We need a quadcopter for aerial filming, to sell to film crews who fly their own machines and pay for every repair. They shoot outdoors in dry weather, land on rough ground and work out of a van, so it may measure at most 1.2 m over the blade tips, ready to fly. It carries 2.07 kg of camera and gimbal, up to 140 mm wide and 150 mm tall. These come with a 1/4-20 tripod thread, some also with the ISO 1222 locating hole, and crews own Arca-Swiss gear. With its battery but no camera it should weigh 2,930 g, which puts it at 5 kg in the air.

Without a camera it must hover for an hour on 305 W or less. With the full load I want 25 minutes. On a fresh battery, thrust should be at least 1.7 times the loaded weight, for gusts. The chargers our customers have are for 21.6 V lithium-ion packs. It has to take a landing at twice its loaded weight. Battery and camera change without tools, and a dead motor should be swapped on location within half an hour with hand keys. Bigger repairs can wait for their bench.

We'll build about 150 a year, and parts plus assembly should stay under 3,000 euros. Our shop does sheet work, welding, machining, sawing, nylon and resin printing, and assembly. Outside we have the usual firms for castings, mouldings, extrusions, bent tube, formed plastics, springs, grinding, heat treatment, coatings and circuit boards. Nobody we use laminates carbon.

---

**1. What an hour in the air asks for**

An hour at 305 W needs at least 305 Wh. Eighteen 5 Ah, 3.6 V cells hold 324 Wh: six in series for 21.6 V, three in parallel. Two in parallel would hold 216 Wh; even with 0.41 kg less to lift, at about 254 W, that is 51 minutes.

The structure will be metal, so I expect about 3.38 kg empty, an estimate still to be weighed, against the 2.93 kg asked. I therefore size everything for 3.38 + 2.07 = 5.45 kg, or 53 N. The load cases are:

- Hover with camera: 53 / 4 = 13.3 N a rotor.
- Full thrust: 25 N a rotor.
- Landing at twice the weight: 107 N, so 53 N a skid, possibly all on its toe.

**2. Rotor size against the van**

Hover power falls as the rotors grow. Four 406 mm propellers sweep 0.52 m². Lifting 33.2 N takes about 169.5 W of ideal power, hence 308 W at an assumed 55% overall efficiency. Propellers of 330 mm would need 308 × 406 / 330 = 379 W and miss the hour. Propellers of 450 mm with the same tip gap would span 1,191 mm, leaving 9 mm in hand. With 406 mm, motors 480 mm apart leave 74 mm between tips, and the span is 1,085 mm. That fits unfolded, so the arms need no hinges.

**3. Arms that bolt into a box**

The simplest frame is one sheet reaching out to the motors. A 2 mm aluminium arm 40 mm wide would bend about 80 mm under 25 N at 263 mm. Instead, two 7075 plates, 2 and 1.5 mm thick and 20 mm apart, form a centre box. Four 6063 booms, 28 mm deep and 13 mm wide with 1 mm walls, rise from it at 15 degrees.

A 5 mm 7075 spar is bonded into each boom and clamped between two blocks. One block is fixed and carries a dowel to hang the arm on. The other slides in slots, so the two root bolts close on the spar across its thickness tolerance. The spar is weakest at its screw hole, 85 mm from the centre: 25 N × 254 mm = 6.4 N m. On the 2.5 mm left beside the hole and 14 mm of height, that gives about 78 MPa, far below 7075's yield of about 500 MPa. That leaves out the notch of the thread and fatigue from gusts and vibration, which I must work out before release.

Carbon would be lighter, but we have no laminator. Sheet and profile also keep cost down, and a customer can have a bent plate replaced by any laser shop.

**4. Four identical direct drives**

| Each rotor | Needs | Has |
|---|---|---|
| Torque, loaded hover | 0.27 N m (0.5 × 13.3 / 25) | 0.37 N m steady (14 A × 0.0265) |
| Torque, full thrust | 0.5 N m | 0.5 N m peak (19 A) |
| Speed, full thrust | 6,200 rpm | 6,260 rpm at 21 V: (21 − 19 × 0.19) × 360 |
| Controller current | 19 A | 30 A |

A gearbox would add a wearing part for torque that the motor already gives. I build the motor round a bought 35 × 10 mm stator and two standard 695 bearings, so it can be rebuilt. Fourteen 1.5 mm magnets run 0.3 mm from the stator inside a steel ring with a 1.7 mm wall.

Thrust goes from the bell into the shaft's head, then through circlip and shim into the lower bearing. From there the spacers and the upper bearing pass it to a lip in the base. The press fit only centres. Base and bell are open for cooling, which dry weather allows.

The propellers are moulded in PA6-GF30. Crews break them, so spares share the tools' cost. A 4 mm pilot and two M3 screws 12 mm apart are a common hub pattern.

**5. Camera under the middle, battery above**

The camera hangs under the centre of the rotors, so its weight doesn't load one pair more. A milled shoe hangs on silicone bushes, with screws right through them that hold it even if they tear. An Arca-Swiss plate slides in from the front. A thumb screw clamps it and a spring catch holds it if the screw slackens. The camera's seat is 211.5 mm above the ground.

The battery slides in from the tail above the plates and is held by a latch. A key stops it going in backwards.

**6. Landing gear and canopy**

One 25 × 4 mm 7075 strip forms both legs. At its bolt holes, 53 N × 116 mm = 6.1 N m gives 125 MPa in bending. A toe landing also twists the strip with 53 N × 150 mm = 8 N m, about 70 MPa in shear. The arch holds the bottom plate 230 mm up, which leaves 61 mm below a 150 mm camera. At 190 mm only 21 mm would be left, and more stones would reach it. The extra 40 mm of each leg is upright, so it leaves both levers as they are; it adds 22 g in all. Tube skids 300 mm long stand 346 mm apart.

The front blades sweep over the canopy's nose, so it is a low wedge: 37 mm at the front, rising to 100 mm over the battery. It is polycarbonate, drafted at least 3 degrees for forming.

**7. Wiring**

- Battery: two 12 AWG leads through a clamp to the power board, with an anti-spark connector as isolator.
- Motors: three phase wires inside each boom, with bullet connectors just inside its mouth, so a motor comes off without opening the frame.
- Control: a latching arming button under the nose cuts the throttle lines whatever the processor does.
- Satellite receiver: on a mast, about 5 mm outside the blade circle in plan, its lead tied to the mast.

**8. Making**

At 150 a year the forms follow cheap set-ups:

- Laser-cut: plates, spars, cell holders, copper strips, camera and foam pads.
- Sawn: blocks, booms, skids and mast; the booms are then milled.
- Turned: motor bases, bells, rings, bearing and shaft spacers, pressure plates and skid plugs. Bases, bells and seat rings are then milled. Shafts are also hardened and ground.
- Milled: motor mounts, sensor shoe and plate.
- Laser-sintered PA12: battery case and tray, brackets, posts and small housings. Moulds for so many shapes would not pay.
- Outside: moulded propellers, formed canopy, bent arch and circuit boards.
- Bought: cells, stators, magnets, bearings, speed controllers, radios, connectors and screws.

**9. Assembly and service**

1. Bond magnets and rings, fit the bell and press in the shaft. Fit bearings and stator to the base, then the rotor, shim and circlip.
2. Lay the wires in each boom, bond in spar and mount, and screw on the motor.
3. Bolt arch and skids to the bottom plate, then fit electronics, fixed blocks and sensor shoe.
4. Hang each arm on its dowel, tighten the root bolts, then screw the sliding block to the plate.
5. Close the top plate. Fit tray, flight controller, mast and canopy.
6. Check each motor's direction on a bench supply before fitting propellers, then fit camera plate and battery.

A motor comes off with four screws from below and three connectors.

**10. Check against the brief**

| Target | Verdict |
|---|---|
| 1.2 m over the tips | Met: 1,085 mm |
| 2,930 g empty, 5 kg loaded | Missed: about 3.38 and 5.45 kg estimated, before the shoe's new jaw and catch. Can you accept that? Leaving out six cells would save 0.41 kg but lose the hour |
| 2.07 kg payload | To be tested in flight; sized for it |
| Camera 140 × 150 mm | Met standing on level ground and over stones up to 60 mm, with 211.5 − 150 = 61 mm left below; missed over larger stones, which still reach it; hard landings to be tested |
| Tripod thread, locating hole | Met: the 1/4-20 screw stands out 4.6 mm and the pin 3 mm; the pin screws back for cameras without the hole |
| Arca-Swiss | Met for crews' clamps, which take our plate's 38 mm dovetail; missed for their own plates, which lack its notches for clamp screw and catch. The shoe needs a movable jaw that grips plain plates, and a catch that holds them if it slackens |
| One hour at 305 W | Missed by the estimate: hover takes 308 W at 3.38 kg, and the new jaw and catch add to that unless their weight is saved elsewhere. The hour is to be tested: 324 / 308 gives 63 minutes to an empty pack, fewer with the jaw and catch |
| 25 minutes loaded | To be tested: 324 Wh / 631 W gives about 31 to an empty pack. A landing reserve can use up the difference, so it has to be fixed and taken off first |
| Thrust 1.7 times weight, fresh battery | To be tested: 100 / 53 = 1.9 calculated |
| 21.6 V pack | Met in voltage: 6 × 3.6 = 21.6 V. Which plug do the chargers have? The pack's socket is an XT90 |
| Landing at twice the weight | To be tested by drop |
| Battery and camera without tools | Met for the battery, by thumb latch and pull-out plugs, and for a camera with the plate already on it. Missed for a camera without one, as the tripod screw takes a hex key: each camera needs a plate left on it, ours or, with the new jaw, the crew's |
| Motor swap in half an hour | To be tested |
| 3,000 euros | Not costed; sheet, profile and sintered nylon serve it, but parts and assembly have to be priced for 150 a year before release |

Weak spots:

- A tall camera hangs 61 mm off the ground, so a larger stone between the skids can still hit it. Trials on rough ground have to show whether that height is enough; more would add weight.
- Full thrust takes all of the motors' peak torque and draws 76 A, close to the battery board's 80 A. It needs a pack above about 23 V, so the gust reserve shrinks as the pack drains.
- The hour leaves hardly any landing reserve.
- Changing an arm means taking off canopy, tray and a top plate with 22 screws.
- If one rotor fails, the aircraft comes down. It could hit someone, so the manual must forbid flying over people and give the distance to keep from them.

I have yet to draw the new jaw with its catch into the model below. They hold up its release, as do the spar's notch and fatigue sums and the costing.

design.py (build123d, millimetres) builds the pieces and their assembly, and ends with product, the parts list, where each made piece names the folder of its shop programs. Its other words: bodies: what moves as one, the first standing still; joins: how the copies of a body hold; joints: a tree, each at 0 in the pose drawn; after: joints that move first; holds_by: the pair that keeps a setting, or hand, or load; stops: copies that meet at the end of a range; cables: drawn only; order: each copy with the way it comes from, and how far; show: about six seconds of the product at work; comes_out: pulls right out; limbs: a latch, tab or flap that bends as part of its piece; carries: the load of its use; yearly: how many are made in a year; spec: the ratings, loads, sizes and flows of such a product; drives: what moves each axis; tools: tool points with their payload; balances: it walks, flies, swims or balances. Part 1 of 3:

FILE: design.py
"""X-4, a long-endurance quadcopter for aerial filming. The nose points to -y, the aircraft's left is +x."""
import math
from functools import cache

from build123d import *


# Rotors
ROTOR_XY = 240
ROTOR_R = ROTOR_XY * math.sqrt(2)
# Front right, rear right, rear left, front left: bearing of the arm, hand (1 anticlockwise from above), bearing of a blade
ARMS = [(-135, 1, -37), (135, -1, 120), (45, 1, -66), (-45, -1, -110)]

FLOOR_Z, PLATE_T, DECK_T, BAY_H = 230, 2, 1.5, 20
PLATE_EDGE = 0.3  # outline and windows of both plates are broken by so much, on both faces
BAY_Z = FLOOR_Z + PLATE_T
DECK_Z = BAY_Z + BAY_H
DECK_TOP = DECK_Z + DECK_T
M3_CLEAR, M25_CLEAR, CLINCH_HOLE = 3.3, 2.7, 4.2
SUNK_HEAD_D, SINK_D = 6.72, 6.8  # ISO 10642 M3
SUNK = (SINK_D - SUNK_HEAD_D) / 2
FLOOR_HALF = [(20, -130), (50, -108), (55, -78), (64, -50), (64, 50), (55, 78), (40, 112), (16, 150), (16, 172)]
FINGER_FROM, FINGER_R, FINGER_ROOT, FINGER_TIP = 70, 129, 17, 7
WHEEL_Y, WHEEL_R, WHEEL_HUB, WHEEL_RIB = 84, 31, 9, 4
DECK_SIDE = [(23, -172), (23, -204), (48, -204), (52, -110), (52, -59), (60, -51), (60, -42), (53, -36), (53, 36), (60, 42), (60, 51), (43, 70)]
DECK_TAIL = [(41, 134), (53, 134), (53, 160), (40, 160), (22, 138), (22, 104), (11, 96), (11, 85), (-11, 85), (-11, 96), (-22, 104), (-22, 116), (-37, 116)]
FLOOR_WINDOWS = [[(8, 0), (29, -21), (38, -21), (38, -12), (52, -12), (52, 12), (38, 12), (38, 21), (29, 21)],
                 [(0, 8), (23, 31), (23, 41), (36, 55), (30, 61), (15, 49), (-15, 49), (-30, 61), (-36, 55), (-23, 41), (-23, 31)]]
DECK_WINDOWS = [[(8, 0), (31, -23), (37, -23), (37, 23), (31, 23)], [(0, 8), (23, 31), (23, 58), (34, 64), (34, 73), (-34, 73), (-34, 64), (-23, 58), (-23, 31)]]
TAIL_WINDOW = [(26, 120), (9, 149)]
NOSE_WINDOW = [(35, -79), (35, -93), (21, -101), (21, -114)]
# Slots, on both sides: x, y, length, width, direction
FLOOR_SLOTS = [(43, s * (WHEEL_Y - 2), 22, 8, 90) for s in (1, -1)]
DECK_SLOTS = [(45, 0, 50, 8, 90), (35.5, -173, 34, 14, 90), (35.5, -133, 36, 18, 90), (43.5, -79, 24, 8, 90)]
SPACERS = [(sx * x, y) for x, y in ((14, -122), (43, -100), (30, 108)) for sx in (1, -1)]
SPACER_D = 5

# Arm root: a spar bonded into the boom is hung on the dowel of a fixed block; two bolts draw a second block, which slides in slots of the plates, against it
BLOCK_R, BLOCK_L, BLOCK_T = 59, 34, 6
BLOCK_SCREWS, BLOCK_BOLTS, BLOCK_THREAD, BLOCK_FLOAT, BLOCK_WINDOW_D = 26, 16, 9, 1, 9.5
DOWEL_D, DOWEL_L, DOWEL_OUT, DOWEL_CLEAR = 3, 10, 4.5, 3.2  # ISO 2338 m6
SPAR_T, SPAR_END, SPAR_LOW, SPAR_HIGH, SPAR_ROOT_H = 5, 36, 1.8, 26.1, 19.6
SPAR_SCREW_R, SPAR_THREAD = 85, 7.5
SPAR_WINDOWS = [(7, 15, 50, 15.5), (-30, 17.5, 16, 8)]  # along the boom, up from its keel, length, width
BLOCK_Y = (SPAR_T + BLOCK_T) / 2

RISE, KEEL_R = 15, 133
BOOM_H, BOOM_W, BOOM_WALL = 28, 13, 1
KEEL_W, KEEL_H, KEEL_CORNER, FLANK_ANGLE = 7.4, 7, 2, 12
BOOM_FROM, BOOM_TO = -41, 226
NOTCH_R, NOTCH_CORNER = 312, 3
CROSS_H = 4.2
TIP_SCREWS = [186.5, 200.5, 214.5]
ROOT_SCREWS = [12, 28]
LIGHT_AT, LIGHT_L, LIGHT_W, LIGHT_H = 218, 15, 6.5, 1.4
LIGHT_HOLE_D, LIGHT_GROOVE_D, LIGHT_GROOVE_H = 4, 3, 0.5  # the way of the light's lead, through the keel and under the mount's tongue
PHASE_D, BULLET_D, BULLET_L, BULLET_AT, BULLETS = 1.75, 3.8, 20, 168, [(-2.6, 20.2), (0, 24.7), (2.6, 20.2)]
ON_BOOM = Pos(KEEL_R, 0, BAY_Z) * Rot(0, -RISE, 0)

# Motor mount, measured from the motor's seat
MOTOR_Z, MOUNT_T, MOUNT_D = 300, 4, 36
FORK_FROM, FORK_TO, FORK_W, FORK_GAP, FORK_CORNER = -33, -24, 19.4, 13.4, 2.2
TONGUE_FROM, TONGUE_TO, TONGUE_DROP = FORK_FROM, 9, 0.5
CLIP_ROOM_D, CLIP_ROOM_H = 11.4, 2.8
MOTOR_PCD = 25  # four M3 on the usual 25 mm circle
SEAT_POCKET_R, SEAT_POCKET, SEAT_POCKET_CORNER, SEAT_POCKET_H, SEAT_POCKET_ANGLES = 13, (7.5, 13), 3.2, 3, (-90, 0, 90)
ON_MOUNT = Pos(ROTOR_R, 0, MOTOR_Z)

# Motor: 35 x 10 stator, 12 slots, 14 magnets
MOTOR_D, BASE_T, BASE_FOOT_D = 42, 4, 37
BEARING_BORE, BEARING_D, BEARING_W, BEARING_INNER_D, BEARING_OUTER_BORE = 5, 13, 4, 7.6, 8.1  # 695ZZ
BEARING_SEAT = BEARING_D - 0.01  # M7; retaining compound keeps the rings when the motor is hot
TUBE_D, TUBE_TOP, TUBE_LIP_D, SHOULDER_D = 16, 19.5, 11, 18
STATOR_D, STATOR_Z, STATOR_H, SLOTS = 35, 8.5, 10, 12
STATOR_TOP = STATOR_Z + STATOR_H
TOOTH_W, END_TURN = 2.6, 2.4
MAGNETS, MAGNET_ARC, MAGNET_T, AIR_GAP = 14, 21, 1.5, 0.3
COMB_ARC, COMB_H = 21.5, 1.5
RING_BORE = STATOR_D + 2 * (AIR_GAP + MAGNET_T)  # leaves the steel behind the magnets thick enough to carry their flux unsaturated
RING_Z, RING_TOP, RING_CHAMFER, SEAT_RING_Z, SPIGOT_BORE = 7.5, 21, 0.3, 5, 36
BOND = 0.04  # play of a bonded round seat
BELL_ROOF, BELL_TOP, BELL_RIM_H = 22.5, 29, 1
VENT_R, VENT_W, VENT_ARC = 14, 6.5, 44
SCALLOP_D, SCALLOP_R, SCALLOP_ANGLES, WIRE_GATE_W, WIRE_GATE_R = 6, 21.5, range(-135, 180, 45), 8, 13
SLEEVE_D, INNER_SLEEVE_D, INNER_SLEEVE_BORE = 12.9, 7, 5.1
SHAFT_END, BOSS_D, PRESS, SHAFT_PLAY = -2.5, 7.2, 0.015, 0.01
HEAD_D, HEAD_T, HEAD_PLAY = 6.4, 1, 0.2
SHIM_T, CLIP_GROOVE_D, CLIP_T = 0.5, 4, 0.7  # DIN 6799; the shim is picked in steps of 0.05 to take up the end play
PILOT_D, PROP_SCREWS = 4, 12  # the usual hub: 4 mm pilot, two M3 12 mm apart

PROP_R, HUB_D, HUB_T, CAP_T, CAP_BORE = 203, 19, 4.2, 2.6, 4.1
# Radius, leading and trailing edge in plan, their heights, thickness
BLADE = [(3, 6.5, -6.5, 2.1, 2.1, 3.6), (11, 7.2, -7.2, 2.3, 1.9, 3.6), (24, 8.5, -8.5, 5, 0, 3.4), (39, 11.5, -17, 8, -3.4, 3.2), (56, 13.5, -24.5, 9, -4.8, 3.1),
         (76, 15, -26, 8.8, -3.8, 2.9), (102, 15.5, -23.5, 8.3, -1.6, 2.6), (134, 15, -18, 8.2, 1.5, 2.1), (168, 13, -11.5, 8.6, 5, 1.6),
         (191, 10.5, -6.8, 9, 7.2, 1.3), (200, 7.5, -4.4, 9, 7.9, 1.1), (PROP_R, 3.6, -2, 8.7, 8.2, 1)]
CAMBER, EDGE_T, STATIONS = 0.05, 0.8, 26

# Canopy, measured from its rim
NOSE_Y, SHOULDER_Y, TAIL_Y = -244, -78, 133
NOSE_HALF, BODY_HALF, BULGE_HALF = 55, 60, 68
NOSE_H, CROWN_H, CROWN_Y = 37, 100, -59
CANOPY_DRAFT, BULGE_DRAFT, CANOPY_WALL = 3, 10, 1
CORNER_R, EDGE_R, CROWN_R, SHOULDER_R, BULGE_R = 14, 12, 60, 200, 25
BULGE_FLAT, BULGE_END = 58, 94
NOTCH_FROM, NOTCH_TO, NOTCH_H = 55.5, 79, 20
HATCH_W, HATCH_H = 86, 80
POST_X, POST_Y, POST_W, POST_H, POST_BACK = 59.5, 26, 14, 14, 55
NOSE_POST_X, NOSE_POST_Y, NOSE_POST_W, NOSE_POST_H = 44, -196, 10, 10

ARCH_Y, ARCH_W, ARCH_T = -3, 25, 4
ARCH_R, KNEE_R, KNEE_ANGLE, FOOT_X, FOOT_Z = 162, 22, 20, 174.5, 12.2
ARCH_BOLT_X, BOLT_PITCH = 57, 11
SKID_X, SKID_L, SKID_D, SKID_WALL = 173, 300, 10, 0.8
LEG_BOLTS_Z = [16, 36]
BRACKET_T, BRACKET_TOP, SADDLE_L, SADDLE_WALL, STRUT_W = 3, 41, 54, 2, 3.6
PLUG_L, PLUG_HEAD_D, PLUG_HEAD_H, SKID_PIN_D, SKID_PIN_L = 8, 9, 2, 2, 14

# Battery: 6S3P of flat-top 21700 cells, 21.6 V, 15 Ah
CELL_D, CELL_L, CELL_PITCH, CELL_ROWS, CELL_LAYERS, PARALLEL = 21.5, 70.5, 23.1, 9, 2, 3
HOLDER_T, HOLDER_RIM, POCKET_D, AIR_HOLE_D, PACK_PLAY, LEDGE_H = 2, 0.6, 21.9, 7, 0.3, 3.5
STRIP_T, STRIP_W, STRIP_TAB = 0.3, 10, 18
CASE_WALL, CASE_W, CASE_FRONT, CASE_REAR, CASE_POST = 1.2, 76, -115, 124, 6.4
CASE_FLANGE, FLANGE_T, CASE_NOSE, CASE_VENTS_X, CASE_VENT = 2.4, 2.2, 1, (12.5, 19, 25.5), (54, 4)
GRIP_X, GRIP_W, GRIP_L, GRIP_Z = 25, 18, 8, 41
KEY_L, KEY_Z, KEY_H, KEY_OUT, KEY_POST_Y = 10, 9.5, 6, 3.5, 99
TRAY_T, TRAY_PLAY, RAIL_T, TRAY_WINDOW, TRAY_WINDOWS_Y = 3, 0.5, 2, (68, 56), (-72, -11, 50)
MOUTH_L, MOUTH_RISE, MOUTH_DROP = 16, 3.2, 1.5
TRAY_SCREWS = [(sx * 29, y) for y in (-106, 92) for sx in (1, -1)]
LATCH_ROOT, LATCH_W, LATCH_SLOT, LATCH_BARB, LATCH_TRAVEL, LATCH_END = 87, 16, 20, 2.5, 2.4, 137
CLAMP_Y, CLAMP_W, CLAMP_L, CLAMP_T, CLAMP_SCREWS, CLAMP_SCREW_Y = 111, 31, 10, 4.2, 25, 109
LEAD_D, LEAD_GRIP_D, LEAD_Z = 4.5, 4.2, DECK_Z - 7
XT90_W, XT90_H, XT90_BODY, XT90_NOSE, XT90_CUP, XT90_POLES, XT90_PIN_D = 21, 10.5, 11, 10, 7, 11, 4.5
XT90_Z, XT90_OUT, MONITOR_Z, DATA_X, DATA_Z, DATA_W, DATA_H = 39, 9, 16.5, 20, 11, 9, 5
PROBE_T, PROBE_L = 0.8, 12
BATTERY_Z = DECK_TOP + TRAY_T
HOLDER_L, HOLDER_H = CELL_ROWS * CELL_PITCH + 2 * HOLDER_RIM, CELL_LAYERS * CELL_PITCH + 2 * HOLDER_RIM
CASE_H = CASE_WALL + HOLDER_H + PACK_PLAY
PACK_Y = CASE_FRONT + CASE_WALL + CASE_POST + PACK_PLAY + HOLDER_L / 2
PACK_Z = BATTERY_Z + CASE_WALL + HOLDER_H / 2
LID_SCREWS = [(sx * (CASE_W / 2 - CASE_WALL - 2.6), y) for y in (CASE_FRONT + CASE_WALL + 3, CASE_REAR - CASE_WALL - 3) for sx in (1, -1)]
# Groups of three cells in series order: front (-1), middle or rear (1) third, layer
SERIES = [(1, -0.5), (0, -0.5), (-1, -0.5), (-1, 0.5), (0, 0.5), (1, 0.5)]
GROUP_L = PARALLEL * CELL_PITCH
# Each cell: the side of its plus end, left (1) or right (-1), its place along the pack, its layer
CELL_SPOTS = [((-1) ** g, third * GROUP_L + (k - 1) * CELL_PITCH, layer) for g, (third, layer) in enumerate(SERIES) for k in range(PARALLEL)]

# Quick-change sensor mount, under the middle of the rotors so that any payload is in balance: an Arca-Swiss plate in a shoe on soft bushes
SHOE_T, SHOE_HALF, SHOE_CORNER, WING_W = 3, [(30, -30), (35, 7), (23, 12), (23, 30)], 3.2, 14
SHOE_WINDOW, SHOE_WINDOW_Y, JAW_HALF, JAW_FROM, JAW_TO, JAW_CORNER, JAW_PLAY = (26, 15), 13.5, 23, -18.5, 30, 8, 0.2
ARCA_W, ARCA_L, ARCA_CORNER, ARCA_H, ARCA_LAND = 39, 52, 9, 4.5, 0.5  # Arca-Swiss: 38 mm over the lands, flanks at 45 degrees
SENSOR_PLATE_T, PAD_T, PLATE_POCKET_H, PLATE_POCKET_CORNER, NOTCH_W, NOTCH_FILLET = 9, 1, 7, 3.2, 7, 1.6
PLATE_POCKETS = [(0, 13.5, 24, 11), (8.5, -15, 7, 8), (-8.5, -13, 7, 12)]  # x, y, width, length
DAMPER_D, DAMPER_H, DAMPER_NECK, DAMPER_BORE, WASHER_T = 12, 5.5, 8, 5, 1
THUMB_D, THUMB_PITCH, THUMB_L, THUMB_ANGLE, THUMB_TIP, THUMB_DROP, KNOB_D, KNOB_H = 5, 0.8, 80, -30, 18, 6, 16, 8
LUG_FROM, LUG_TO, LUG_W, LUG_H = 20, 35, 10, 10.5
CATCH_X, CATCH_ROOT, CATCH_T, CATCH_H, CATCH_OPEN, CATCH_SCREWS = -25, -13.5, 2.4, 5, 9.5, [(-26.7, -24.5), (-26.7, -17)]
BARB_FROM, BARB_TO, BARB_ROOM, PULL_L, PULL_TAB, CATCH_STOP_Y = 9, 14, 2, 52, (14, 11), 3
STUD_D, STUD_PITCH, STUD_L, STUD_CLEAR, STUD_SINK_D, STUD_SINK_H = 6.35, 1.27, 11.1, 6.6, 11.5, 3.5  # 1/4-20 UNC, standing out 4.6 as ISO 1222 asks
INDEX_D, INDEX_L, INDEX_Y, INDEX_OUT = 5, 10, -14, 3  # the locating pin of ISO 1222; it screws back for a camera without the hole
SHOE_Z = FLOOR_Z - DAMPER_H
SENSOR_SOCKET, SOCKET_PITCH = (-27, -112), 8

# Boards, with the places of their pads and sockets
BOARD_T, BOARD_CORNER, POWER_L, POWER_W, POWER_LIFT = 1.6, 3, 96, 46, 4
POWER_HOLES = [(sx * 44, sy * 19) for sx in (1, -1) for sy in (1, -1)]
PAD_ROW, PAD_BATTERY_X, PAD_PLUS_X, PAD_MINUS_X, SIGNAL_X, LAMP_X = 17.5, 4.5, 12.5, 19.5, 27.2, 35.3
BATTERY_WIRE_HOLE, MOTOR_WIRE_HOLE, PLUG_GRIP = 3.75, 2.15, 0.03
LINK_SOCKET, DATA_SOCKET, PAYLOAD_SOCKET = (-44, 0), (44, 0), (0, -17.5)
PILOT_Y, PILOT_W, PILOT_HOLES, FOAM_W, FOAM_T = -148, 52, 45, 42, 3
FOAM_HOLE, PILOT_BOSS_H, PILOT_CASE_H = 28, 8.6, 16.2
PILOT_CASE_W = PILOT_W + 2 * (CASE_WALL + 0.4)
# Socket: side of the flight controller, place along that side, poles
PILOT_PORTS = {"gnss": (0, -10.5, 6), "receiver": (0, 1, 3), "beacon": (0, 11, 4), "arming": (180, 14, 2), "telemetry": (180, 5, 4), "power": (180, -9, 10), "sensor": (-90, 0, 5)}
BUTTON, BUTTON_D = (29, -113), 7  # under the nose, out of the rotors' reach
ESC_R, ESC_FROM, ESC_L, ESC_W, ESC_H, MR30_Z, MR30_PITCH, MR30_L = 79, 26, 31, 18, 7, 7.8, 3.5, 8

# Tail
RADIO_X, RADIO_Y, RADIO_SIZE = 30, 68, (24, 44, 8)
BEACON_Y, BEACON_D, BEACON_H = 180, 22, 7
TAIL_BLOCK_T, TAIL_BLOCK_W, TAIL_SCREWS = 4, 36, [(7, 161), (-7, 161)]
ANTENNA_X, ANTENNA_ANGLE, ANTENNA_L, ANTENNA_D, FERRULE_D, FERRULE_L = 14, 45, 100, 2, 3, 9
MAST_X, MAST_Y, MAST_D, MAST_WALL, MAST_SCREWS, TIE_Z = 47.5, 146.5, 4, 0.8, 16, 292
MAST_FOOT_D, MAST_FOOT_T, MAST_FOOT_H, MAST_SEAT, MAST_PLAY, MAST_BUSH_D = 8.4, 4.5, 18, 1.5, 0.2, 5.2
GNSS_D, GNSS_H, GNSS_NECK, GNSS_INBOARD, GNSS_LEAD_D = 25, 5.5, 5, 7, 2.8
GNSS_Z = 314.5

SINTERED_PLAY = 0.4  # of a seat in sintered nylon
UP = (Align.CENTER, Align.CENTER, Align.MIN)
DOWN = (Align.CENTER, Align.CENTER, Align.MAX)
FLIP = Rot(180, 0, 0)


def at(place, x=0, y=0, z=0):
    """A point of a placed piece, in the frame that it is placed in."""
    return tuple((place * Pos(x, y, z)).position)


def way(place, x, y, z):
    return [round(b - a, 6) for a, b in zip(at(place), at(place, x, y, z))]


def both_sides(half):
    return [*half, *[(-x, y) for x, y in reversed(half)]]


def rounded(points, radius):
    with BuildSketch() as s:
        area = sum(a[0] * b[1] - a[1] * b[0] for a, b in zip(points, points[1:] + points[:1]))
        Polygon(*(points if area > 0 else points[::-1]), align=None)
        fillet(s.vertices(), radius)
    return s.sketch


def turned(*profile):
    """A body of revolution about z through (diameter, height) points."""
    with BuildPart() as p:
        with BuildSketch(Plane.XZ):
            Polygon(*[(d / 2, z) for d, z in profile], align=None)
        revolve(axis=Axis.Z)
    return p.part


def tube(outside, bore, z0, z1):
    return turned((bore, z0), (outside, z0), (outside, z1), (bore, z1))


def sector(r0, r1, angle):
    with BuildSketch() as s:
        with BuildLine():
            inner, outer = CenterArc((0, 0), r0, -angle / 2, angle), CenterArc((0, 0), r1, -angle / 2, angle)
            Line(inner @ 0, outer @ 0)
            Line(inner @ 1, outer @ 1)
        make_face()
    return s.sketch


# ---------------------------------------------------------------- frame
ARM_PLACES = [Rot(0, 0, bearing) for bearing, _, _ in ARMS]
HANDS = [hand for _, hand, _ in ARMS]
# Under and over the fixed block of each arm, and its sliding one; the sensor mount hangs on the inner screws of the fixed blocks
HANGERS, BLOCK_ENDS = ([at(arm, BLOCK_R + s * BLOCK_SCREWS / 2, hand * BLOCK_Y)[:2] for arm, hand in zip(ARM_PLACES, HANDS)] for s in (-1, 1))
BLOCK_SLOTS = [arm * Pos(BLOCK_R + s * BLOCK_SCREWS / 2, -hand * BLOCK_Y) for arm, hand in zip(ARM_PLACES, HANDS) for s in (-1, 1)]
FRAME_SCREWS = [*[at(slot)[:2] for slot in BLOCK_SLOTS], *BLOCK_ENDS, *SPACERS]
ARCH_BOLTS = [(sx * ARCH_BOLT_X, ARCH_Y + sy * BOLT_PITCH / 2) for sx in (1, -1) for sy in (1, -1)]
POSTS = [(sx * POST_X, sy * POST_Y) for sx in (1, -1) for sy in (1, -1)]
NOSE_POSTS = [(sx * NOSE_POST_X, NOSE_POST_Y) for sx in (1, -1)]
SOCKET_SCREWS = [(SENSOR_SOCKET[0] + sx * SOCKET_PITCH / 2, SENSOR_SOCKET[1]) for sx in (1, -1)]
FOOT_SCREWS = [(MAST_X, MAST_Y + sy * MAST_SCREWS / 2) for sy in (1, -1)]


def wheel_windows():
    """Six windows round a hole; they pass air over the speed controllers."""
    with BuildSketch() as s:
        Circle(WHEEL_R)
        Circle(WHEEL_HUB + WHEEL_RIB, mode=Mode.SUBTRACT)
        for angle in (30, 90, 150):
            Rectangle(3 * WHEEL_R, WHEEL_RIB, rotation=angle, mode=Mode.SUBTRACT)
        fillet(s.vertices(), 2)
        Circle(WHEEL_HUB)
    return s.sketch


def slots(table):
    with BuildSketch() as s:
        for x, y, length, width, direction in table:
            with Locations(*[(side, y) for side in sorted({x, -x})]):
                SlotOverall(length, width, rotation=direction)
    return s.sketch


def make_bottom_plate():
    with BuildPart() as p:
        with BuildSketch():
            add(rounded(both_sides(FLOOR_HALF), 4))
            with PolarLocations(0, 4, 45):
                add(rounded([(FINGER_FROM, -FINGER_ROOT / 2), (FINGER_R, -FINGER_TIP / 2), (FINGER_R, FINGER_TIP / 2), (FINGER_FROM, FINGER_ROOT / 2)], 3))
            with GridLocations(0, 2 * WHEEL_Y, 1, 2):
                add(wheel_windows(), mode=Mode.SUBTRACT)
            for window in FLOOR_WINDOWS:
                with PolarLocations(0, 2):
                    add(rounded(window, 3), mode=Mode.SUBTRACT)
            add(rounded(both_sides(TAIL_WINDOW), 3), mode=Mode.SUBTRACT)
            add(slots(FLOOR_SLOTS), mode=Mode.SUBTRACT)
            with Locations(*HANGERS, *BLOCK_ENDS, *SPACERS, *ARCH_BOLTS, *POSTS, *POWER_HOLES, *TAIL_SCREWS):
                Circle(M3_CLEAR / 2, mode=Mode.SUBTRACT)
            with Locations(*BLOCK_SLOTS):
                SlotCenterToCenter(BLOCK_FLOAT, M3_CLEAR, rotation=90, mode=Mode.SUBTRACT)
            with Locations(BUTTON):
                Circle(BUTTON_D / 2 + 0.1, mode=Mode.SUBTRACT)
            with Locations(*[at(arm, SPAR_SCREW_R)[:2] for arm in ARM_PLACES], *SOCKET_SCREWS):
                Circle(M25_CLEAR / 2, mode=Mode.SUBTRACT)
        extrude(amount=PLATE_T)
    return p.part


def make_top_plate():
    with BuildPart() as p:
        with BuildSketch():
            add(rounded([*DECK_SIDE, *DECK_TAIL, *both_sides(DECK_SIDE)[len(DECK_SIDE):]], 3))
            for window in DECK_WINDOWS:
                with PolarLocations(0, 2):
                    add(rounded(window, 3), mode=Mode.SUBTRACT)
            add(rounded(both_sides(NOSE_WINDOW), 3), mode=Mode.SUBTRACT)
            add(slots(DECK_SLOTS), mode=Mode.SUBTRACT)
            with Locations((0, PILOT_Y)):
                Circle(FOAM_HOLE / 2 + 2, mode=Mode.SUBTRACT)
            with Locations(*HANGERS, *BLOCK_ENDS, *SPACERS, *NOSE_POSTS):
                Circle(M3_CLEAR / 2, mode=Mode.SUBTRACT)
            with Locations(*BLOCK_SLOTS):
                SlotCenterToCenter(BLOCK_FLOAT, M3_CLEAR, rotation=90, mode=Mode.SUBTRACT)
            with Locations(*TRAY_SCREWS):
                Circle(CLINCH_HOLE / 2, mode=Mode.SUBTRACT)
            with Locations(*FOOT_SCREWS):
                Circle(M25_CLEAR / 2, mode=Mode.SUBTRACT)
            with Locations((MAST_X, MAST_Y)):
                Circle((MAST_BUSH_D + SINTERED_PLAY) / 2, mode=Mode.SUBTRACT)
        extrude(amount=DECK_T)
    return p.part


def root_block(bolt_hole, middle_hole):
    with BuildPart() as p:
        Box(BLOCK_L, BLOCK_T, BAY_H, align=UP)
        with GridLocations(BLOCK_SCREWS, 0, 2, 1):
            Cylinder(2.5 / 2, BAY_H, align=UP, mode=Mode.SUBTRACT)
        with Locations((0, 0, 0), (0, 0, BAY_H - BLOCK_THREAD)), GridLocations(BLOCK_SCREWS, 0, 2, 1):
            Cylinder(3 / 2, BLOCK_THREAD, align=UP, mode=Mode.SUBTRACT)
        with Locations((0, 0, BAY_H / 2)):
            Cylinder(middle_hole / 2, BLOCK_T, rotation=(90, 0, 0), mode=Mode.SUBTRACT)
            with GridLocations(BLOCK_BOLTS, 0, 2, 1):
                Cylinder(bolt_hole / 2, BLOCK_T, rotation=(90, 0, 0), mode=Mode.SUBTRACT)
    return p.part


def make_clamp_block():
    return root_block(M3_CLEAR, BLOCK_WINDOW_D)


def make_tapped_block():
    return root_block(3, DOWEL_D)


# ---------------------------------------------------------------- arms
def on_spar(along, up):
    """A point of the boom in the spar's side view: radius, and height over the bottom plate."""
    r, _, z = at(ON_BOOM, along, 0, up)
    return r, z - BAY_Z


def spar_outline():
    inner, outer = BLOCK_R - BLOCK_L / 2, BLOCK_R + BLOCK_L / 2
    with BuildSketch() as s:
        Polygon((inner, 0), (KEEL_R - SPAR_LOW / math.sin(math.radians(RISE)), 0), on_spar(SPAR_END, SPAR_LOW), on_spar(SPAR_END, SPAR_HIGH),
                on_spar(BOOM_FROM - 3, SPAR_HIGH), (outer, SPAR_ROOT_H), (inner, SPAR_ROOT_H), align=None)
        fillet(s.vertices().sort_by(Axis.X)[-2:], 3)
        fillet(s.vertices().sort_by(Axis.X)[:2], 2)
        for along, up, length, width in SPAR_WINDOWS:
            with Locations(on_spar(along, up)):
                SlotOverall(length, width, rotation=RISE, mode=Mode.SUBTRACT)
    return s.sketch


def make_root_spar():
    with BuildPart() as p:
        with BuildSketch(Plane.XZ):
            add(spar_outline())
            with Locations((BLOCK_R, BAY_H / 2)):
                Circle(DOWEL_CLEAR / 2, mode=Mode.SUBTRACT)
                with GridLocations(BLOCK_BOLTS, 0, 2, 1):
                    Circle(M3_CLEAR / 2, mode=Mode.SUBTRACT)
            with Locations(*[on_spar(along, CROSS_H) for along in ROOT_SCREWS]):
                Circle(2.5 / 2, mode=Mode.SUBTRACT)
        extrude(amount=SPAR_T / 2, both=True)
        with Locations((SPAR_SCREW_R, 0, 0)):
            add(turned((0, 0), (2.5, 0), (2.5, SPAR_THREAD), (2.05, SPAR_THREAD), (2.05, SPAR_THREAD + 1.5), (0, SPAR_THREAD + 2.1)), mode=Mode.SUBTRACT)
    return p.part


def boom_section():
    """Blunt above, where the downwash meets it, and tapering to a narrow keel."""
    with BuildSketch() as s:
        with BuildLine():
            crown = CenterArc((0, BOOM_H - BOOM_W / 2), BOOM_W / 2, -FLANK_ANGLE, 180 + 2 * FLANK_ANGLE)
            Polyline(crown @ 1, (-KEEL_W / 2, KEEL_H), (-KEEL_W / 2, 0), (KEEL_W / 2, 0), (KEEL_W / 2, KEEL_H), crown @ 0)
        make_face()
        fillet(s.vertices().group_by(Axis.Y)[0], KEEL_CORNER)
        fillet([v for v in s.vertices() if abs(v.Y - KEEL_H) < 0.01], 8)
        offset(amount=-BOOM_WALL, mode=Mode.SUBTRACT)
    return s.sketch


def make_boom():
    with BuildPart() as p:
        with BuildSketch(Plane.YZ.offset(BOOM_FROM)):
            add(boom_section())
        extrude(amount=BOOM_TO - BOOM_FROM)
        with BuildSketch(Plane(ON_BOOM.inverse() * Plane.XZ.location)):
            with Locations((NOTCH_R, MOTOR_Z - MOUNT_T)):
                RectangleRounded(60, 30, NOTCH_CORNER, align=Align.MIN)
            with Locations((KEEL_R, BAY_Z)):
                Rectangle(120, 30, align=(Align.CENTER, Align.MAX))
        extrude(amount=BOOM_W, both=True, mode=Mode.SUBTRACT)
        with Locations(*[(along, 0, CROSS_H) for along in TIP_SCREWS + ROOT_SCREWS]):
            Cylinder(M25_CLEAR / 2, BOOM_W, rotation=(90, 0, 0), mode=Mode.SUBTRACT)
        with Locations((LIGHT_AT, 0, 0)):
            Cylinder(LIGHT_HOLE_D / 2, 4, mode=Mode.SUBTRACT)
    return p.part


BOOM_IN_MOUNT = ON_MOUNT.inverse() * ON_BOOM


def mount_outline():
    with BuildSketch() as s:
        Circle(MOUNT_D / 2)
        Rectangle(-FORK_FROM, FORK_W, align=(Align.MAX, Align.CENTER))
        fillet([v for v in s.vertices() if FORK_FROM + 1 < v.X < -1], 6)
        fillet(s.vertices().group_by(Axis.X)[0], 2)
    return s.sketch


def seat_pocket():
    """Lightens mount and motor base between their screws, in the faces that lie on each other."""
    with BuildSketch() as s:
        with Locations((SEAT_POCKET_R, 0)):
            RectangleRounded(*SEAT_POCKET, SEAT_POCKET_CORNER)
    return s.sketch


def seat_pockets():
    with BuildSketch() as s:
        with Locations(*[Rot(0, 0, angle) for angle in SEAT_POCKET_ANGLES]):
            add(seat_pocket())
    return s.sketch


def make_motor_mount():
    with BuildPart() as p:
        with BuildSketch(Plane.XY.offset(-MOUNT_T)):
            with Locations(((TONGUE_FROM + TONGUE_TO) / 2, 0)):
                SlotOverall(TONGUE_TO - TONGUE_FROM, SPAR_T)
        extrude(amount=-BOOM_H)
        split(bisect_by=Plane(BOOM_IN_MOUNT).offset(SPAR_LOW))
        with Locations(BOOM_IN_MOUNT * Pos(0, 0, SPAR_LOW + LIGHT_GROOVE_H - LIGHT_GROOVE_D / 2)):
            Cylinder(LIGHT_GROOVE_D / 2, 2 * BOOM_TO, rotation=(0, 90, 0), mode=Mode.SUBTRACT)
        extrude(mount_outline(), amount=-MOUNT_T)
        with BuildSketch():
            with Locations((FORK_TO, 0)):
                RectangleRounded(20, FORK_GAP, FORK_CORNER, align=(Align.MAX, Align.CENTER))
        extrude(amount=-MOUNT_T - TONGUE_DROP, mode=Mode.SUBTRACT)
        Cylinder(CLIP_ROOM_D / 2, CLIP_ROOM_H, align=DOWN, mode=Mode.SUBTRACT)
        extrude(seat_pockets(), amount=-SEAT_POCKET_H, mode=Mode.SUBTRACT)
        with PolarLocations(MOTOR_PCD / 2, 4, 45):
            Cylinder(M3_CLEAR / 2, MOUNT_T, align=DOWN, mode=Mode.SUBTRACT)
        with Locations(*[at(BOOM_IN_MOUNT, along, 0, CROSS_H) for along in TIP_SCREWS]):
            Cylinder(2.5 / 2, SPAR_T, rotation=(90, 0, 0), mode=Mode.SUBTRACT)
    return p.part


def make_position_light():
    with BuildPart() as p:
        with BuildSketch():
            SlotOverall(LIGHT_L, LIGHT_W)
        extrude(amount=-LIGHT_H)
        with BuildSketch(Plane.XY.offset(-LIGHT_H)):
            SlotOverall(LIGHT_L - 3, LIGHT_W - 3)
        extrude(amount=0.7, mode=Mode.SUBTRACT)
    return p.part


def make_phase_connector():
    """A bullet plug in its socket. The three lie just inside the boom's mouth, and come out of it with the motor."""
    bore = PHASE_D + 0.05  # the phase is drawn right through it
    return turned((bore, 0), (bore + 0.6, 0), (BULLET_D, 2), (BULLET_D, BULLET_L - 2), (bore + 0.6, BULLET_L), (bore, BULLET_L))


# ---------------------------------------------------------------- motor; all its pieces are measured from the seat
BASE_OUTSIDE = [(BASE_FOOT_D, 0), (MOTOR_D, 1.8), (MOTOR_D, BASE_T), (SHOULDER_D, BASE_T), (SHOULDER_D, STATOR_Z), (TUBE_D - BOND, STATOR_Z), (TUBE_D - BOND, TUBE_TOP - 0.5), (TUBE_D - 1, TUBE_TOP)]
BASE_INSIDE = [(TUBE_LIP_D, TUBE_TOP), (TUBE_LIP_D, STATOR_TOP), (BEARING_SEAT, STATOR_TOP), (BEARING_SEAT, 0.3), (BEARING_SEAT + 0.6, 0)]
BELL_OUTSIDE = [(RING_BORE - 0.6, STATOR_TOP + 0.2), (RING_BORE - BOND, STATOR_TOP + 0.5), (RING_BORE - BOND, RING_TOP), (MOTOR_D, RING_TOP), (MOTOR_D, RING_TOP + BELL_RIM_H),
                (MOTOR_D - 5, 24.5), (HUB_D + 3, 26.5), (HUB_D, BELL_TOP)]
HEAD_Z = BELL_TOP - HEAD_PLAY - HEAD_T
BELL_BORE = [(HEAD_D + HEAD_PLAY, BELL_TOP), (HEAD_D + HEAD_PLAY, HEAD_Z), (BEARING_BORE + 0.6, HEAD_Z), (BEARING_BORE, HEAD_Z - 0.3), (BEARING_BORE, STATOR_TOP)]
BELL_INSIDE = [*BELL_BORE, (BOSS_D, STATOR_TOP), (BOSS_D, BELL_ROOF), (SPIGOT_BORE, BELL_ROOF), (SPIGOT_BORE, STATOR_TOP + 0.2)]
GROOVE_TOP, GROOVE_LOW = -SHIM_T, -SHIM_T - CLIP_T - 0.05
PILOT_TOP = BELL_TOP + HUB_T + CAP_T - 0.4


def make_motor_base():
    with BuildPart() as p:
        add(turned(*BASE_OUTSIDE, *BASE_INSIDE))
        with BuildSketch():
            with PolarLocations(MOTOR_PCD / 2, 4, 45):
                Circle(3 / 2)
            with Locations(*[Rot(0, 0, angle) * Pos(SCALLOP_R, 0) for angle in SCALLOP_ANGLES]):
                Circle(SCALLOP_D / 2)
            with Locations((-WIRE_GATE_R, 0)):
                SlotOverall(20, WIRE_GATE_W, align=(Align.MAX, Align.CENTER))
        extrude(amount=BASE_T, mode=Mode.SUBTRACT)
        extrude(seat_pockets(), amount=SEAT_POCKET_H, mode=Mode.SUBTRACT)
    return p.part


def make_bearing_spacer():
    return tube(SLEEVE_D, TUBE_LIP_D, BEARING_W, STATOR_TOP - BEARING_W)


def make_shaft_spacer():
    return tube(INNER_SLEEVE_D, INNER_SLEEVE_BORE, BEARING_W, STATOR_TOP - BEARING_W)


def make_stator():
    with BuildPart() as p:
        with BuildSketch(Plane.XY.offset(STATOR_Z)):
            Circle(TUBE_D / 2 + 2)
            with PolarLocations(0, SLOTS):
                Rectangle(STATOR_D / 2 - 0.5, TOOTH_W, align=(Align.MIN, Align.CENTER))
                add(sector(STATOR_D / 2 - 1.2, STATOR_D / 2, 24))
            Circle(TUBE_D / 2, mode=Mode.SUBTRACT)
        extrude(amount=STATOR_H)
    return p.part


def make_winding():
    """Twelve tooth coils and the ring of their connections."""
    with BuildPart() as coil:
        for r, width in ((10.4, 5.1), (15.7, 7.6)):
            with BuildSketch(Plane.YZ.offset(r)):
                with Locations((0, STATOR_Z + STATOR_H / 2)):
                    RectangleRounded(width, STATOR_H + 2 * END_TURN, 2.2)
        loft(ruled=True)
        with Locations((0, 0, STATOR_Z)):
            Box(STATOR_D, TOOTH_W, STATOR_H, align=UP, mode=Mode.SUBTRACT)
    with BuildPart() as p:
        add(tube(27, 23, BASE_T + 1.2, STATOR_Z - END_TURN + 0.6))
        with PolarLocations(0, SLOTS):
            add(coil.part)
    return p.part


def make_magnet():
    with BuildPart() as p:
        with BuildSketch(Plane.XY.offset(STATOR_Z)):
            add(sector(RING_BORE / 2 - MAGNET_T, (RING_BORE - BOND) / 2, MAGNET_ARC))
        extrude(amount=STATOR_H)
    return p.part


def make_flux_ring():
    mouth = RING_BORE + 2 * RING_CHAMFER
    return turned((mouth, RING_Z), (MOTOR_D, RING_Z), (MOTOR_D, RING_TOP), (mouth, RING_TOP), (RING_BORE, RING_TOP - RING_CHAMFER), (RING_BORE, RING_Z + RING_CHAMFER))


SEAT_RING_OUTSIDE = [(MOTOR_D - 0.6, SEAT_RING_Z), (MOTOR_D, SEAT_RING_Z + 0.3), (MOTOR_D, RING_Z), (RING_BORE - BOND, RING_Z), (RING_BORE - BOND, STATOR_Z + COMB_H)]


def make_seat_ring():
    """Each magnet stands in a pocket of its comb, which keeps the poles evenly apart while they are bonded."""
    with BuildPart() as p:
        add(turned(*SEAT_RING_OUTSIDE, (SPIGOT_BORE, STATOR_Z + COMB_H), (SPIGOT_BORE, SEAT_RING_Z)))
        with BuildSketch(Plane.XY.offset(STATOR_Z)):
            with PolarLocations(0, MAGNETS):
                add(sector(STATOR_D / 2, MOTOR_D / 2, COMB_ARC))
        extrude(amount=COMB_H, mode=Mode.SUBTRACT)
    return p.part


def make_bell():
    with BuildPart() as p:
        add(turned(*BELL_OUTSIDE, *BELL_INSIDE))
        with BuildSketch(Plane.XY.offset(BELL_ROOF)):
            with BuildLine(mode=Mode.PRIVATE):
                middle = CenterArc((0, 0), VENT_R, -VENT_ARC / 2, VENT_ARC)
            with PolarLocations(0, 4, 45):
                SlotArc(middle, VENT_W)
            with GridLocations(PROP_SCREWS, 0, 2, 1):
                Circle(3 / 2)
        extrude(amount=BELL_TOP - BELL_ROOF, mode=Mode.SUBTRACT)
    return p.part


JOURNAL_D, PRESS_D, HEAD_TOP, SHAFT_PILOT_D = BEARING_BORE - SHAFT_PLAY, BEARING_BORE + PRESS, HEAD_Z + HEAD_T, PILOT_D - 0.05
SHAFT_TAIL = [(JOURNAL_D - 0.6, SHAFT_END), (JOURNAL_D, SHAFT_END + 0.3), (JOURNAL_D, BELL_ROOF), (PRESS_D, BELL_ROOF), (PRESS_D, HEAD_Z), (HEAD_D, HEAD_Z)]
SHAFT_NOSE = [(HEAD_D, HEAD_TOP), (SHAFT_PILOT_D, HEAD_TOP), (SHAFT_PILOT_D, PILOT_TOP - 0.4), (SHAFT_PILOT_D - 0.8, PILOT_TOP)]


def make_shaft():
    """Pressed into the bell from above: its head takes the thrust, and the fit only centres."""
    with BuildPart() as p:
        add(turned((0, SHAFT_END), *SHAFT_TAIL, *SHAFT_NOSE, (0, PILOT_TOP)))
        add(tube(HEAD_D, CLIP_GROOVE_D, GROOVE_LOW, GROOVE_TOP), mode=Mode.SUBTRACT)
    return p.part


def make_inner_ring():
    return tube(BEARING_INNER_D, BEARING_BORE, 0, BEARING_W)


def make_outer_ring():
    return turned((BEARING_OUTER_BORE, 0), (BEARING_D - 0.6, 0), (BEARING_D, 0.3), (BEARING_D, BEARING_W - 0.3), (BEARING_D - 0.6, BEARING_W), (BEARING_OUTER_BORE, BEARING_W))


def make_shim():
    return tube(BEARING_INNER_D - 0.1, BEARING_BORE + 0.05, 0, SHIM_T)


def make_circlip():
    with BuildPart() as p:
        with BuildSketch():
            Circle(9 / 2)
            Circle(CLIP_GROOVE_D / 2, mode=Mode.SUBTRACT)
            Rectangle(5, 3.35, align=(Align.MIN, Align.CENTER), mode=Mode.SUBTRACT)
        extrude(amount=CLIP_T)
    return p.part


# ---------------------------------------------------------------- propellers
def blade_rows():
    """The blade's table at steps round its edge, closer together at root and tip, on curves that never overshoot it."""
    steps = [math.hypot(b[0] - a[0], 1.5 * (b[1] - a[1])) for a, b in zip(BLADE, BLADE[1:])]
    rates = [[(v - u) / h for u, v in zip(a, b)] for a, b, h in zip(BLADE, BLADE[1:], steps)]
    slopes = [rates[0], *([2 * p * q / (p + q) if p * q > 0 else 0 for p, q in zip(a, b)] for a, b in zip(rates, rates[1:])), rates[-1]]
    rows = []
    for i in range(STATIONS):
        f = i / (STATIONS - 1)
        s, k = sum(steps) * (f - 0.1 * math.sin(math.tau * f)), 0
        while k < len(steps) - 1 and s > steps[k]:
            s, k = s - steps[k], k + 1
        t, h = s / steps[k], steps[k]
        rows.append([(1 + 2 * t) * (1 - t) ** 2 * a + t * (1 - t) ** 2 * h * p + t * t * (3 - 2 * t) * b + t * t * (t - 1) * h * q
                     for a, b, p, q in zip(BLADE[k], BLADE[k + 1], slopes[k], slopes[k + 1])])
    return rows


def camber_line(row, c):
    """Place across the blade and height, a share c of the chord behind the leading edge."""
    _, lead, trail, z_lead, z_trail, _ = row
    arch = CAMBER * max(lead - trail - 15, 0) * 4 * c * (1 - c)
    return lead + (trail - lead) * c, z_lead + (z_trail - z_lead) * c + arch


def blade_section(row, hand):
    points = []
    for k in range(20):
        turn = math.tau * (k - 5) / 20
        c, s = (1 - math.cos(turn)) / 2, round(math.sin(turn), 9)
        half = EDGE_T / 2 * math.copysign(abs(s) ** 0.5, s) + (row[5] - EDGE_T) / 2 * s * (1.3 - 0.75 * c)
        y, z = camber_line(row, c)
        points.append((row[0], hand * y, z + half))
    return Face(Wire([Edge.make_spline(points, periodic=True, parameters=list(range(21)))]))


@cache
def propeller_blank(hand):
    with BuildPart() as blade:
        loft([blade_section(row, hand) for row in blade_rows()])
    with BuildPart() as p:
        add(turned((0, 0), (HUB_D - 0.3, 0), (HUB_D, HUB_T / 2), (HUB_D - 0.3, HUB_T), (0, HUB_T)))
        with PolarLocations(0, 2):
            add(blade.part)
    return p.part


def propeller(hand):
    with BuildPart() as p:
        add(propeller_blank(hand))
        Cylinder(PILOT_D / 2, HUB_T, align=UP, mode=Mode.SUBTRACT)
        with GridLocations(PROP_SCREWS, 0, 2, 1):
            Cylinder(M3_CLEAR / 2, HUB_T, align=UP, mode=Mode.SUBTRACT)
    return p.part


def make_propeller_ccw():
    return propeller(1)


def make_propeller_cw():
    return propeller(-1)


CAP_OUTSIDE = [(HUB_D + 2, 0), (HUB_D + 2, CAP_T - 0.5), (HUB_D + 1, CAP_T)]


def make_pressure_plate():
    with BuildPart() as p:
        add(turned(*CAP_OUTSIDE, (CAP_BORE, CAP_T), (CAP_BORE, 0)))
        with Locations((0, 0, CAP_T)), GridLocations(PROP_SCREWS, 0, 2, 1):
            CounterSinkHole(M3_CLEAR / 2, SINK_D / 2, counter_sink_angle=90)
    return p.part


# ---------------------------------------------------------------- canopy
@cache
def canopy_body(inset):
    """A drafted wedge with round edges, and a bulge on each side over the frame."""
    slope = (CROWN_H - NOSE_H) / (CROWN_Y - NOSE_Y)
    with BuildPart() as hull:
        for height in (0, CROWN_H + 5):
            with BuildSketch(Plane.XY.offset(height)) as plan:
                Polygon(*both_sides([(NOSE_HALF, NOSE_Y), (BODY_HALF, SHOULDER_Y), (BODY_HALF, TAIL_Y)]), align=None)
                if lean := inset + height * math.tan(math.radians(CANOPY_DRAFT)):
                    offset(amount=-lean, kind=Kind.INTERSECTION)
                corners = plan.vertices().group_by(Axis.Y)
                fillet(corners[0] + corners[2], CORNER_R - inset)
                fillet([v for v in plan.vertices() if abs(v.Y - SHOULDER_Y) < 5], SHOULDER_R - inset)
        loft(ruled=True)
        with BuildSketch(Plane.YZ) as side:
            Polygon((NOSE_Y - 9, -9), (TAIL_Y + 9, -9), (TAIL_Y + 9, CROWN_H), (CROWN_Y, CROWN_H), (NOSE_Y - 9, NOSE_H - 9 * slope), align=None)
            fillet(side.vertices().sort_by_distance((CROWN_Y, CROWN_H))[0], CROWN_R)
            if inset:
                offset(amount=-inset)
        extrude(amount=BULGE_HALF, both=True, mode=Mode.INTERSECT)
        high = [e for e in hull.edges() if e.bounding_box().min.Z > NOSE_H / 2]
        fillet([e for e in high if e.bounding_box().size.X < BODY_HALF or not NOSE_Y + 20 < e.center().Y < TAIL_Y - 20], EDGE_R - inset)
    with BuildPart() as p:
        with BuildSketch():
            Polygon(*both_sides([(BODY_HALF - 4, -BULGE_END), (BULGE_HALF, -BULGE_FLAT), (BULGE_HALF, BULGE_FLAT), (BODY_HALF - 4, BULGE_END)]), align=None)
            if inset:
                offset(amount=-inset, kind=Kind.INTERSECTION)
        extrude(amount=CROWN_H - 26, taper=BULGE_DRAFT)
        fillet([e for e in p.edges() if e.bounding_box().size.Z > 1 and abs(e.center().Y) < BULGE_FLAT + 5], BULGE_R - inset)
        add(hull.part)
    return p.part


def make_canopy():
    with BuildPart() as p:
        add(canopy_body(0))
        add(canopy_body(CANOPY_WALL), mode=Mode.SUBTRACT)
        with GridLocations(0, NOTCH_FROM + NOTCH_TO, 1, 2):
            Box(3 * BODY_HALF, NOTCH_TO - NOTCH_FROM, NOTCH_H, align=UP, mode=Mode.SUBTRACT)
        with Locations((0, TAIL_Y)):
            Box(HATCH_W, 30, HATCH_H, align=UP, mode=Mode.SUBTRACT)
    return p.part


def make_canopy_post():
    wall = BULGE_HALF - CANOPY_WALL - 0.1 - POST_X
    with BuildPart() as p:
        with BuildSketch(Plane.XZ):
            Polygon((POST_BACK - POST_X, 0), (wall, 0), (wall - POST_H * math.tan(math.radians(BULGE_DRAFT)), POST_H), (1, POST_H), (POST_BACK - POST_X, POST_H - 4), align=None)
        extrude(amount=POST_W / 2, both=True)
        Cylinder(4 / 2, 8, align=UP, mode=Mode.SUBTRACT)
    return p.part


NOSE_TAPER = math.degrees(math.atan2(BODY_HALF - NOSE_HALF, SHOULDER_Y - NOSE_Y))


def make_nose_post():
    """Ties the canopy's long nose to the top plate."""
    lean, taper = math.tan(math.radians(CANOPY_DRAFT)), math.radians(NOSE_TAPER)
    rim = (NOSE_HALF - NOSE_POST_X) * math.cos(taper) + (NOSE_POST_Y - NOSE_Y) * math.sin(taper)
    wall = rim - (DECK_TOP - BAY_Z) * lean - CANOPY_WALL - 0.1
    with BuildPart() as p:
        with BuildSketch(Plane.XZ):
            Polygon((-4, 0), (wall, 0), (wall - NOSE_POST_H * lean, NOSE_POST_H), (-4, NOSE_POST_H), align=None)
        extrude(amount=NOSE_POST_W / 2, both=True)
        Cylinder(4 / 2, 8, align=UP, mode=Mode.SUBTRACT)
    return p.part


# ---------------------------------------------------------------- landing gear
ARCH_TOP = FLOOR_Z - ARCH_T / 2
KNEE_X = FOOT_X - ARCH_R + (ARCH_R - KNEE_R) * math.sin(math.radians(KNEE_ANGLE))
LEG_BOLTS = [(sy * BOLT_PITCH / 2, z) for z in LEG_BOLTS_Z for sy in (1, -1)]
BRACKET_X = FOOT_X - ARCH_T / 2 - SKID_X


def make_landing_arch():
    """Both curved legs, in one strip."""
    with BuildPart() as p:
        with BuildLine(Plane.XZ) as path:
            flat = Line((0, ARCH_TOP), (KNEE_X, ARCH_TOP))
            knee = JernArc(flat @ 1, flat % 1, KNEE_R, -KNEE_ANGLE)
            bow = JernArc(knee @ 1, knee % 1, ARCH_R, KNEE_ANGLE - 90)
            Line(bow @ 1, (FOOT_X, FOOT_Z))
        with BuildSketch(Plane.YZ):
            with Locations((0, ARCH_TOP)):
                RectangleRounded(ARCH_W, ARCH_T, 1)
        sweep(path=path.line)
        with Locations((ARCH_BOLT_X, 0, ARCH_TOP)), GridLocations(0, BOLT_PITCH, 1, 2):
            Cylinder(M3_CLEAR / 2, 2 * ARCH_T, mode=Mode.SUBTRACT)
        with Locations(*[(FOOT_X, y, z) for y, z in LEG_BOLTS]):
            Cylinder(M25_CLEAR / 2, 2 * ARCH_T, rotation=(0, 90, 0), mode=Mode.SUBTRACT)
        mirror(about=Plane.YZ)
    return p.part

def make_skid_bracket():
    """A saddle round the skid, a plate against the leg and two struts; measured from the floor under the skid."""
    saddle_r, bore, end, strut_top = SKID_D / 2 + SADDLE_WALL, SKID_D + SINTERED_PLAY, SADDLE_L / 2, LEG_BOLTS_Z[1] - 2
    with BuildPart() as p:
        with BuildSketch(Plane.YZ.offset(BRACKET_X)):
            with Locations((0, SKID_D / 2)):
                RectangleRounded(ARCH_W - 1, BRACKET_TOP - SKID_D / 2, 2, align=(Align.CENTER, Align.MIN))
            Polygon((SADDLE_L / 2 - STRUT_W, SKID_D - 2), (SADDLE_L / 2, SKID_D - 2), (ARCH_W / 2 - 0.5, strut_top), (ARCH_W / 2 - 0.5 - STRUT_W, strut_top), align=None)
            mirror(about=Plane.YZ)
            with Locations(*LEG_BOLTS):
                Circle(M25_CLEAR / 2, mode=Mode.SUBTRACT)
        extrude(amount=-BRACKET_T)
        with Locations((0, 0, SKID_D / 2)):
            Cylinder(saddle_r, SADDLE_L, rotation=(90, 0, 0))
            add(turned((0, -end), (bore + 0.8, -end), (bore, 0.4 - end), (bore, end - 0.4), (bore + 0.8, end), (0, end)), rotation=(90, 0, 0), mode=Mode.SUBTRACT)
            Cylinder((SKID_PIN_D + SINTERED_PLAY) / 2, 3 * SKID_D, rotation=(0, 90, 0), mode=Mode.SUBTRACT)
        split(bisect_by=Plane.XY.offset(2))
    return p.part


def make_skid():
    with BuildPart() as p:
        add(tube(SKID_D, SKID_D - 2 * SKID_WALL, -SKID_L / 2, SKID_L / 2))
        Cylinder(SKID_PIN_D / 2, 2 * SKID_D, rotation=(0, 90, 0), mode=Mode.SUBTRACT)
    return p.part


PLUG_D = SKID_D - 2 * SKID_WALL - 0.1
PLUG_OUTSIDE = [(PLUG_D - 1, -PLUG_L), (PLUG_D, -PLUG_L + 0.5), (PLUG_D, 0), (PLUG_HEAD_D, 0), (PLUG_HEAD_D, 0.8), (PLUG_HEAD_D - 3.5, PLUG_HEAD_H)]


def make_skid_plug():
    return turned((0, -PLUG_L), *PLUG_OUTSIDE, (0, PLUG_HEAD_H))


# ---------------------------------------------------------------- battery
def make_cell():
    """A flat-top cell; an insulating ring on its shoulder is flush with the plus cap."""
    return turned((0, 0), (CELL_D - 1, 0), (CELL_D, 0.5), (CELL_D, CELL_L - 0.5), (CELL_D - 1, CELL_L), (13, CELL_L), (13, CELL_L - 1), (10, CELL_L - 1), (10, CELL_L), (0, CELL_L))


def make_cell_holder():
    """Its pockets go right through: the cells are bonded into them with their ends on one flat plate, so that the strips lie on all."""
    with BuildPart() as p:
        with BuildSketch():
            RectangleRounded(HOLDER_L, HOLDER_H, POCKET_D / 2 - 2)
            with GridLocations(CELL_PITCH, CELL_PITCH, CELL_ROWS, CELL_LAYERS):
                Circle(POCKET_D / 2, mode=Mode.SUBTRACT)
            with GridLocations(CELL_PITCH, CELL_PITCH, CELL_ROWS - 1, CELL_LAYERS + 1):
                Circle(AIR_HOLE_D / 2, mode=Mode.SUBTRACT)
        extrude(amount=HOLDER_T)
    return p.part


def make_thermistor():
    """A film probe, curved to the cell that it lies on."""
    with BuildPart() as p:
        extrude(sector(CELL_D / 2, CELL_D / 2 + PROBE_T, 30), amount=PROBE_L / 2, both=True)
    return p.part


def cell_strip(rows, layers, tab=0):
    """Copper, laser-welded to the ends of the cells."""
    with BuildPart() as p:
        with BuildSketch():
            with Locations((tab / 2, 0)):
                RectangleRounded((rows - 1) * CELL_PITCH + STRIP_W + tab, (layers - 1) * CELL_PITCH + STRIP_W, 2)
            if layers > 1:
                with GridLocations(CELL_PITCH, 0, rows - 1, 1):
                    RectangleRounded(CELL_PITCH - STRIP_W, CELL_PITCH - STRIP_W, 2, mode=Mode.SUBTRACT)
        extrude(amount=STRIP_T)
    return p.part


def make_bridge_strip():
    return cell_strip(PARALLEL, CELL_LAYERS)


def make_long_strip():
    return cell_strip(2 * PARALLEL, 1)


def make_terminal_strip():
    return cell_strip(PARALLEL, 1, STRIP_TAB - STRIP_W / 2)


CASE_L, CASE_Y = CASE_REAR - CASE_FRONT, (CASE_REAR + CASE_FRONT) / 2
PACK_END = PACK_Y + HOLDER_L / 2 + PACK_PLAY


def case_vents():
    """In floor and lid, over the tray's windows and beside the lane of the latch; air rises through them between the cells."""
    return slots([(x, y, *CASE_VENT, 90) for x in CASE_VENTS_X for y in TRAY_WINDOWS_Y])


def make_battery_case():
    room_w, room_l = CASE_W - 2 * CASE_WALL, CASE_L - 2 * CASE_WALL
    with BuildPart() as p:
        with BuildSketch():
            with Locations((0, CASE_Y)):
                RectangleRounded(CASE_W, CASE_L, 3)
        extrude(amount=CASE_H)
        with BuildSketch():
            with Locations((0, CASE_Y)):
                RectangleRounded(CASE_W + 2 * CASE_FLANGE, CASE_L, 4)
        extrude(amount=FLANGE_T)
        with BuildSketch(Plane.YZ):  # lead-in under its nose
            Polygon((CASE_FRONT, 0), (CASE_FRONT + 2 * CASE_NOSE, 0), (CASE_FRONT, CASE_NOSE), align=None)
        extrude(amount=CASE_W, both=True, mode=Mode.SUBTRACT)
        with Locations((0, CASE_REAR, GRIP_Z)), GridLocations(2 * GRIP_X, 0, 2, 1):  # the lips that two fingers pull it out by
            Box(GRIP_W, GRIP_L, 2.4, align=(Align.CENTER, Align.MIN, Align.CENTER))
            with Locations((0, GRIP_L)):
                Box(GRIP_W, 2, 6, align=(Align.CENTER, Align.MAX, Align.MAX))
        with Locations((-CASE_W / 2, CASE_REAR - 3, KEY_Z)):  # key: the wrong way round, it meets the tray's post
            Box(KEY_OUT, KEY_L, KEY_H, align=(Align.MAX, Align.MAX, Align.MIN))
        with BuildSketch(Plane.XY.offset(CASE_WALL)):
            with Locations((0, CASE_Y)):
                Rectangle(room_w, room_l)
                with GridLocations(room_w - CASE_POST, room_l - CASE_POST, 2, 2):
                    Rectangle(CASE_POST, CASE_POST, mode=Mode.SUBTRACT)
        extrude(amount=CASE_H, mode=Mode.SUBTRACT)
        with BuildSketch(Plane.XY.offset(CASE_WALL)):  # a ledge round the pack keeps its strips and leads off the walls
            with Locations((0, PACK_END)):
                with Locations((0, CASE_WALL)):
                    Rectangle(room_w, HOLDER_L + 2 * PACK_PLAY + CASE_WALL, align=(Align.CENTER, Align.MAX))
                Rectangle(CELL_L + 2 * PACK_PLAY, CASE_L, align=(Align.CENTER, Align.MAX), mode=Mode.SUBTRACT)
        extrude(amount=LEDGE_H)
        extrude(case_vents(), amount=CASE_WALL, mode=Mode.SUBTRACT)
        mouth = Plane((0, CASE_REAR + XT90_OUT, XT90_Z), x_dir=(1, 0, 0), z_dir=(0, -1, 0))
        with BuildSketch(mouth):  # a sleeve for the socket, whose solder cups pass through its floor
            RectangleRounded(XT90_W + SINTERED_PLAY + 2 * CASE_WALL, XT90_H + SINTERED_PLAY + 2 * CASE_WALL, 2 + CASE_WALL)
        extrude(amount=XT90_BODY + CASE_WALL)
        with BuildSketch(mouth):
            RectangleRounded(XT90_W + SINTERED_PLAY, XT90_H + SINTERED_PLAY, 2)
        extrude(amount=XT90_BODY, mode=Mode.SUBTRACT)
        with BuildSketch(mouth):
            SlotCenterToCenter(XT90_POLES, XT90_H - 3)
        extrude(amount=XT90_BODY + CASE_WALL, mode=Mode.SUBTRACT)
        with Locations((DATA_X, CASE_REAR, DATA_Z)):
            Box(DATA_W + SINTERED_PLAY, 2 * CASE_WALL, DATA_H + SINTERED_PLAY, mode=Mode.SUBTRACT)
        with Locations(*[(x, y, CASE_H) for x, y in LID_SCREWS]):
            Cylinder(1.7 / 2, 9, align=DOWN, mode=Mode.SUBTRACT)
    return p.part
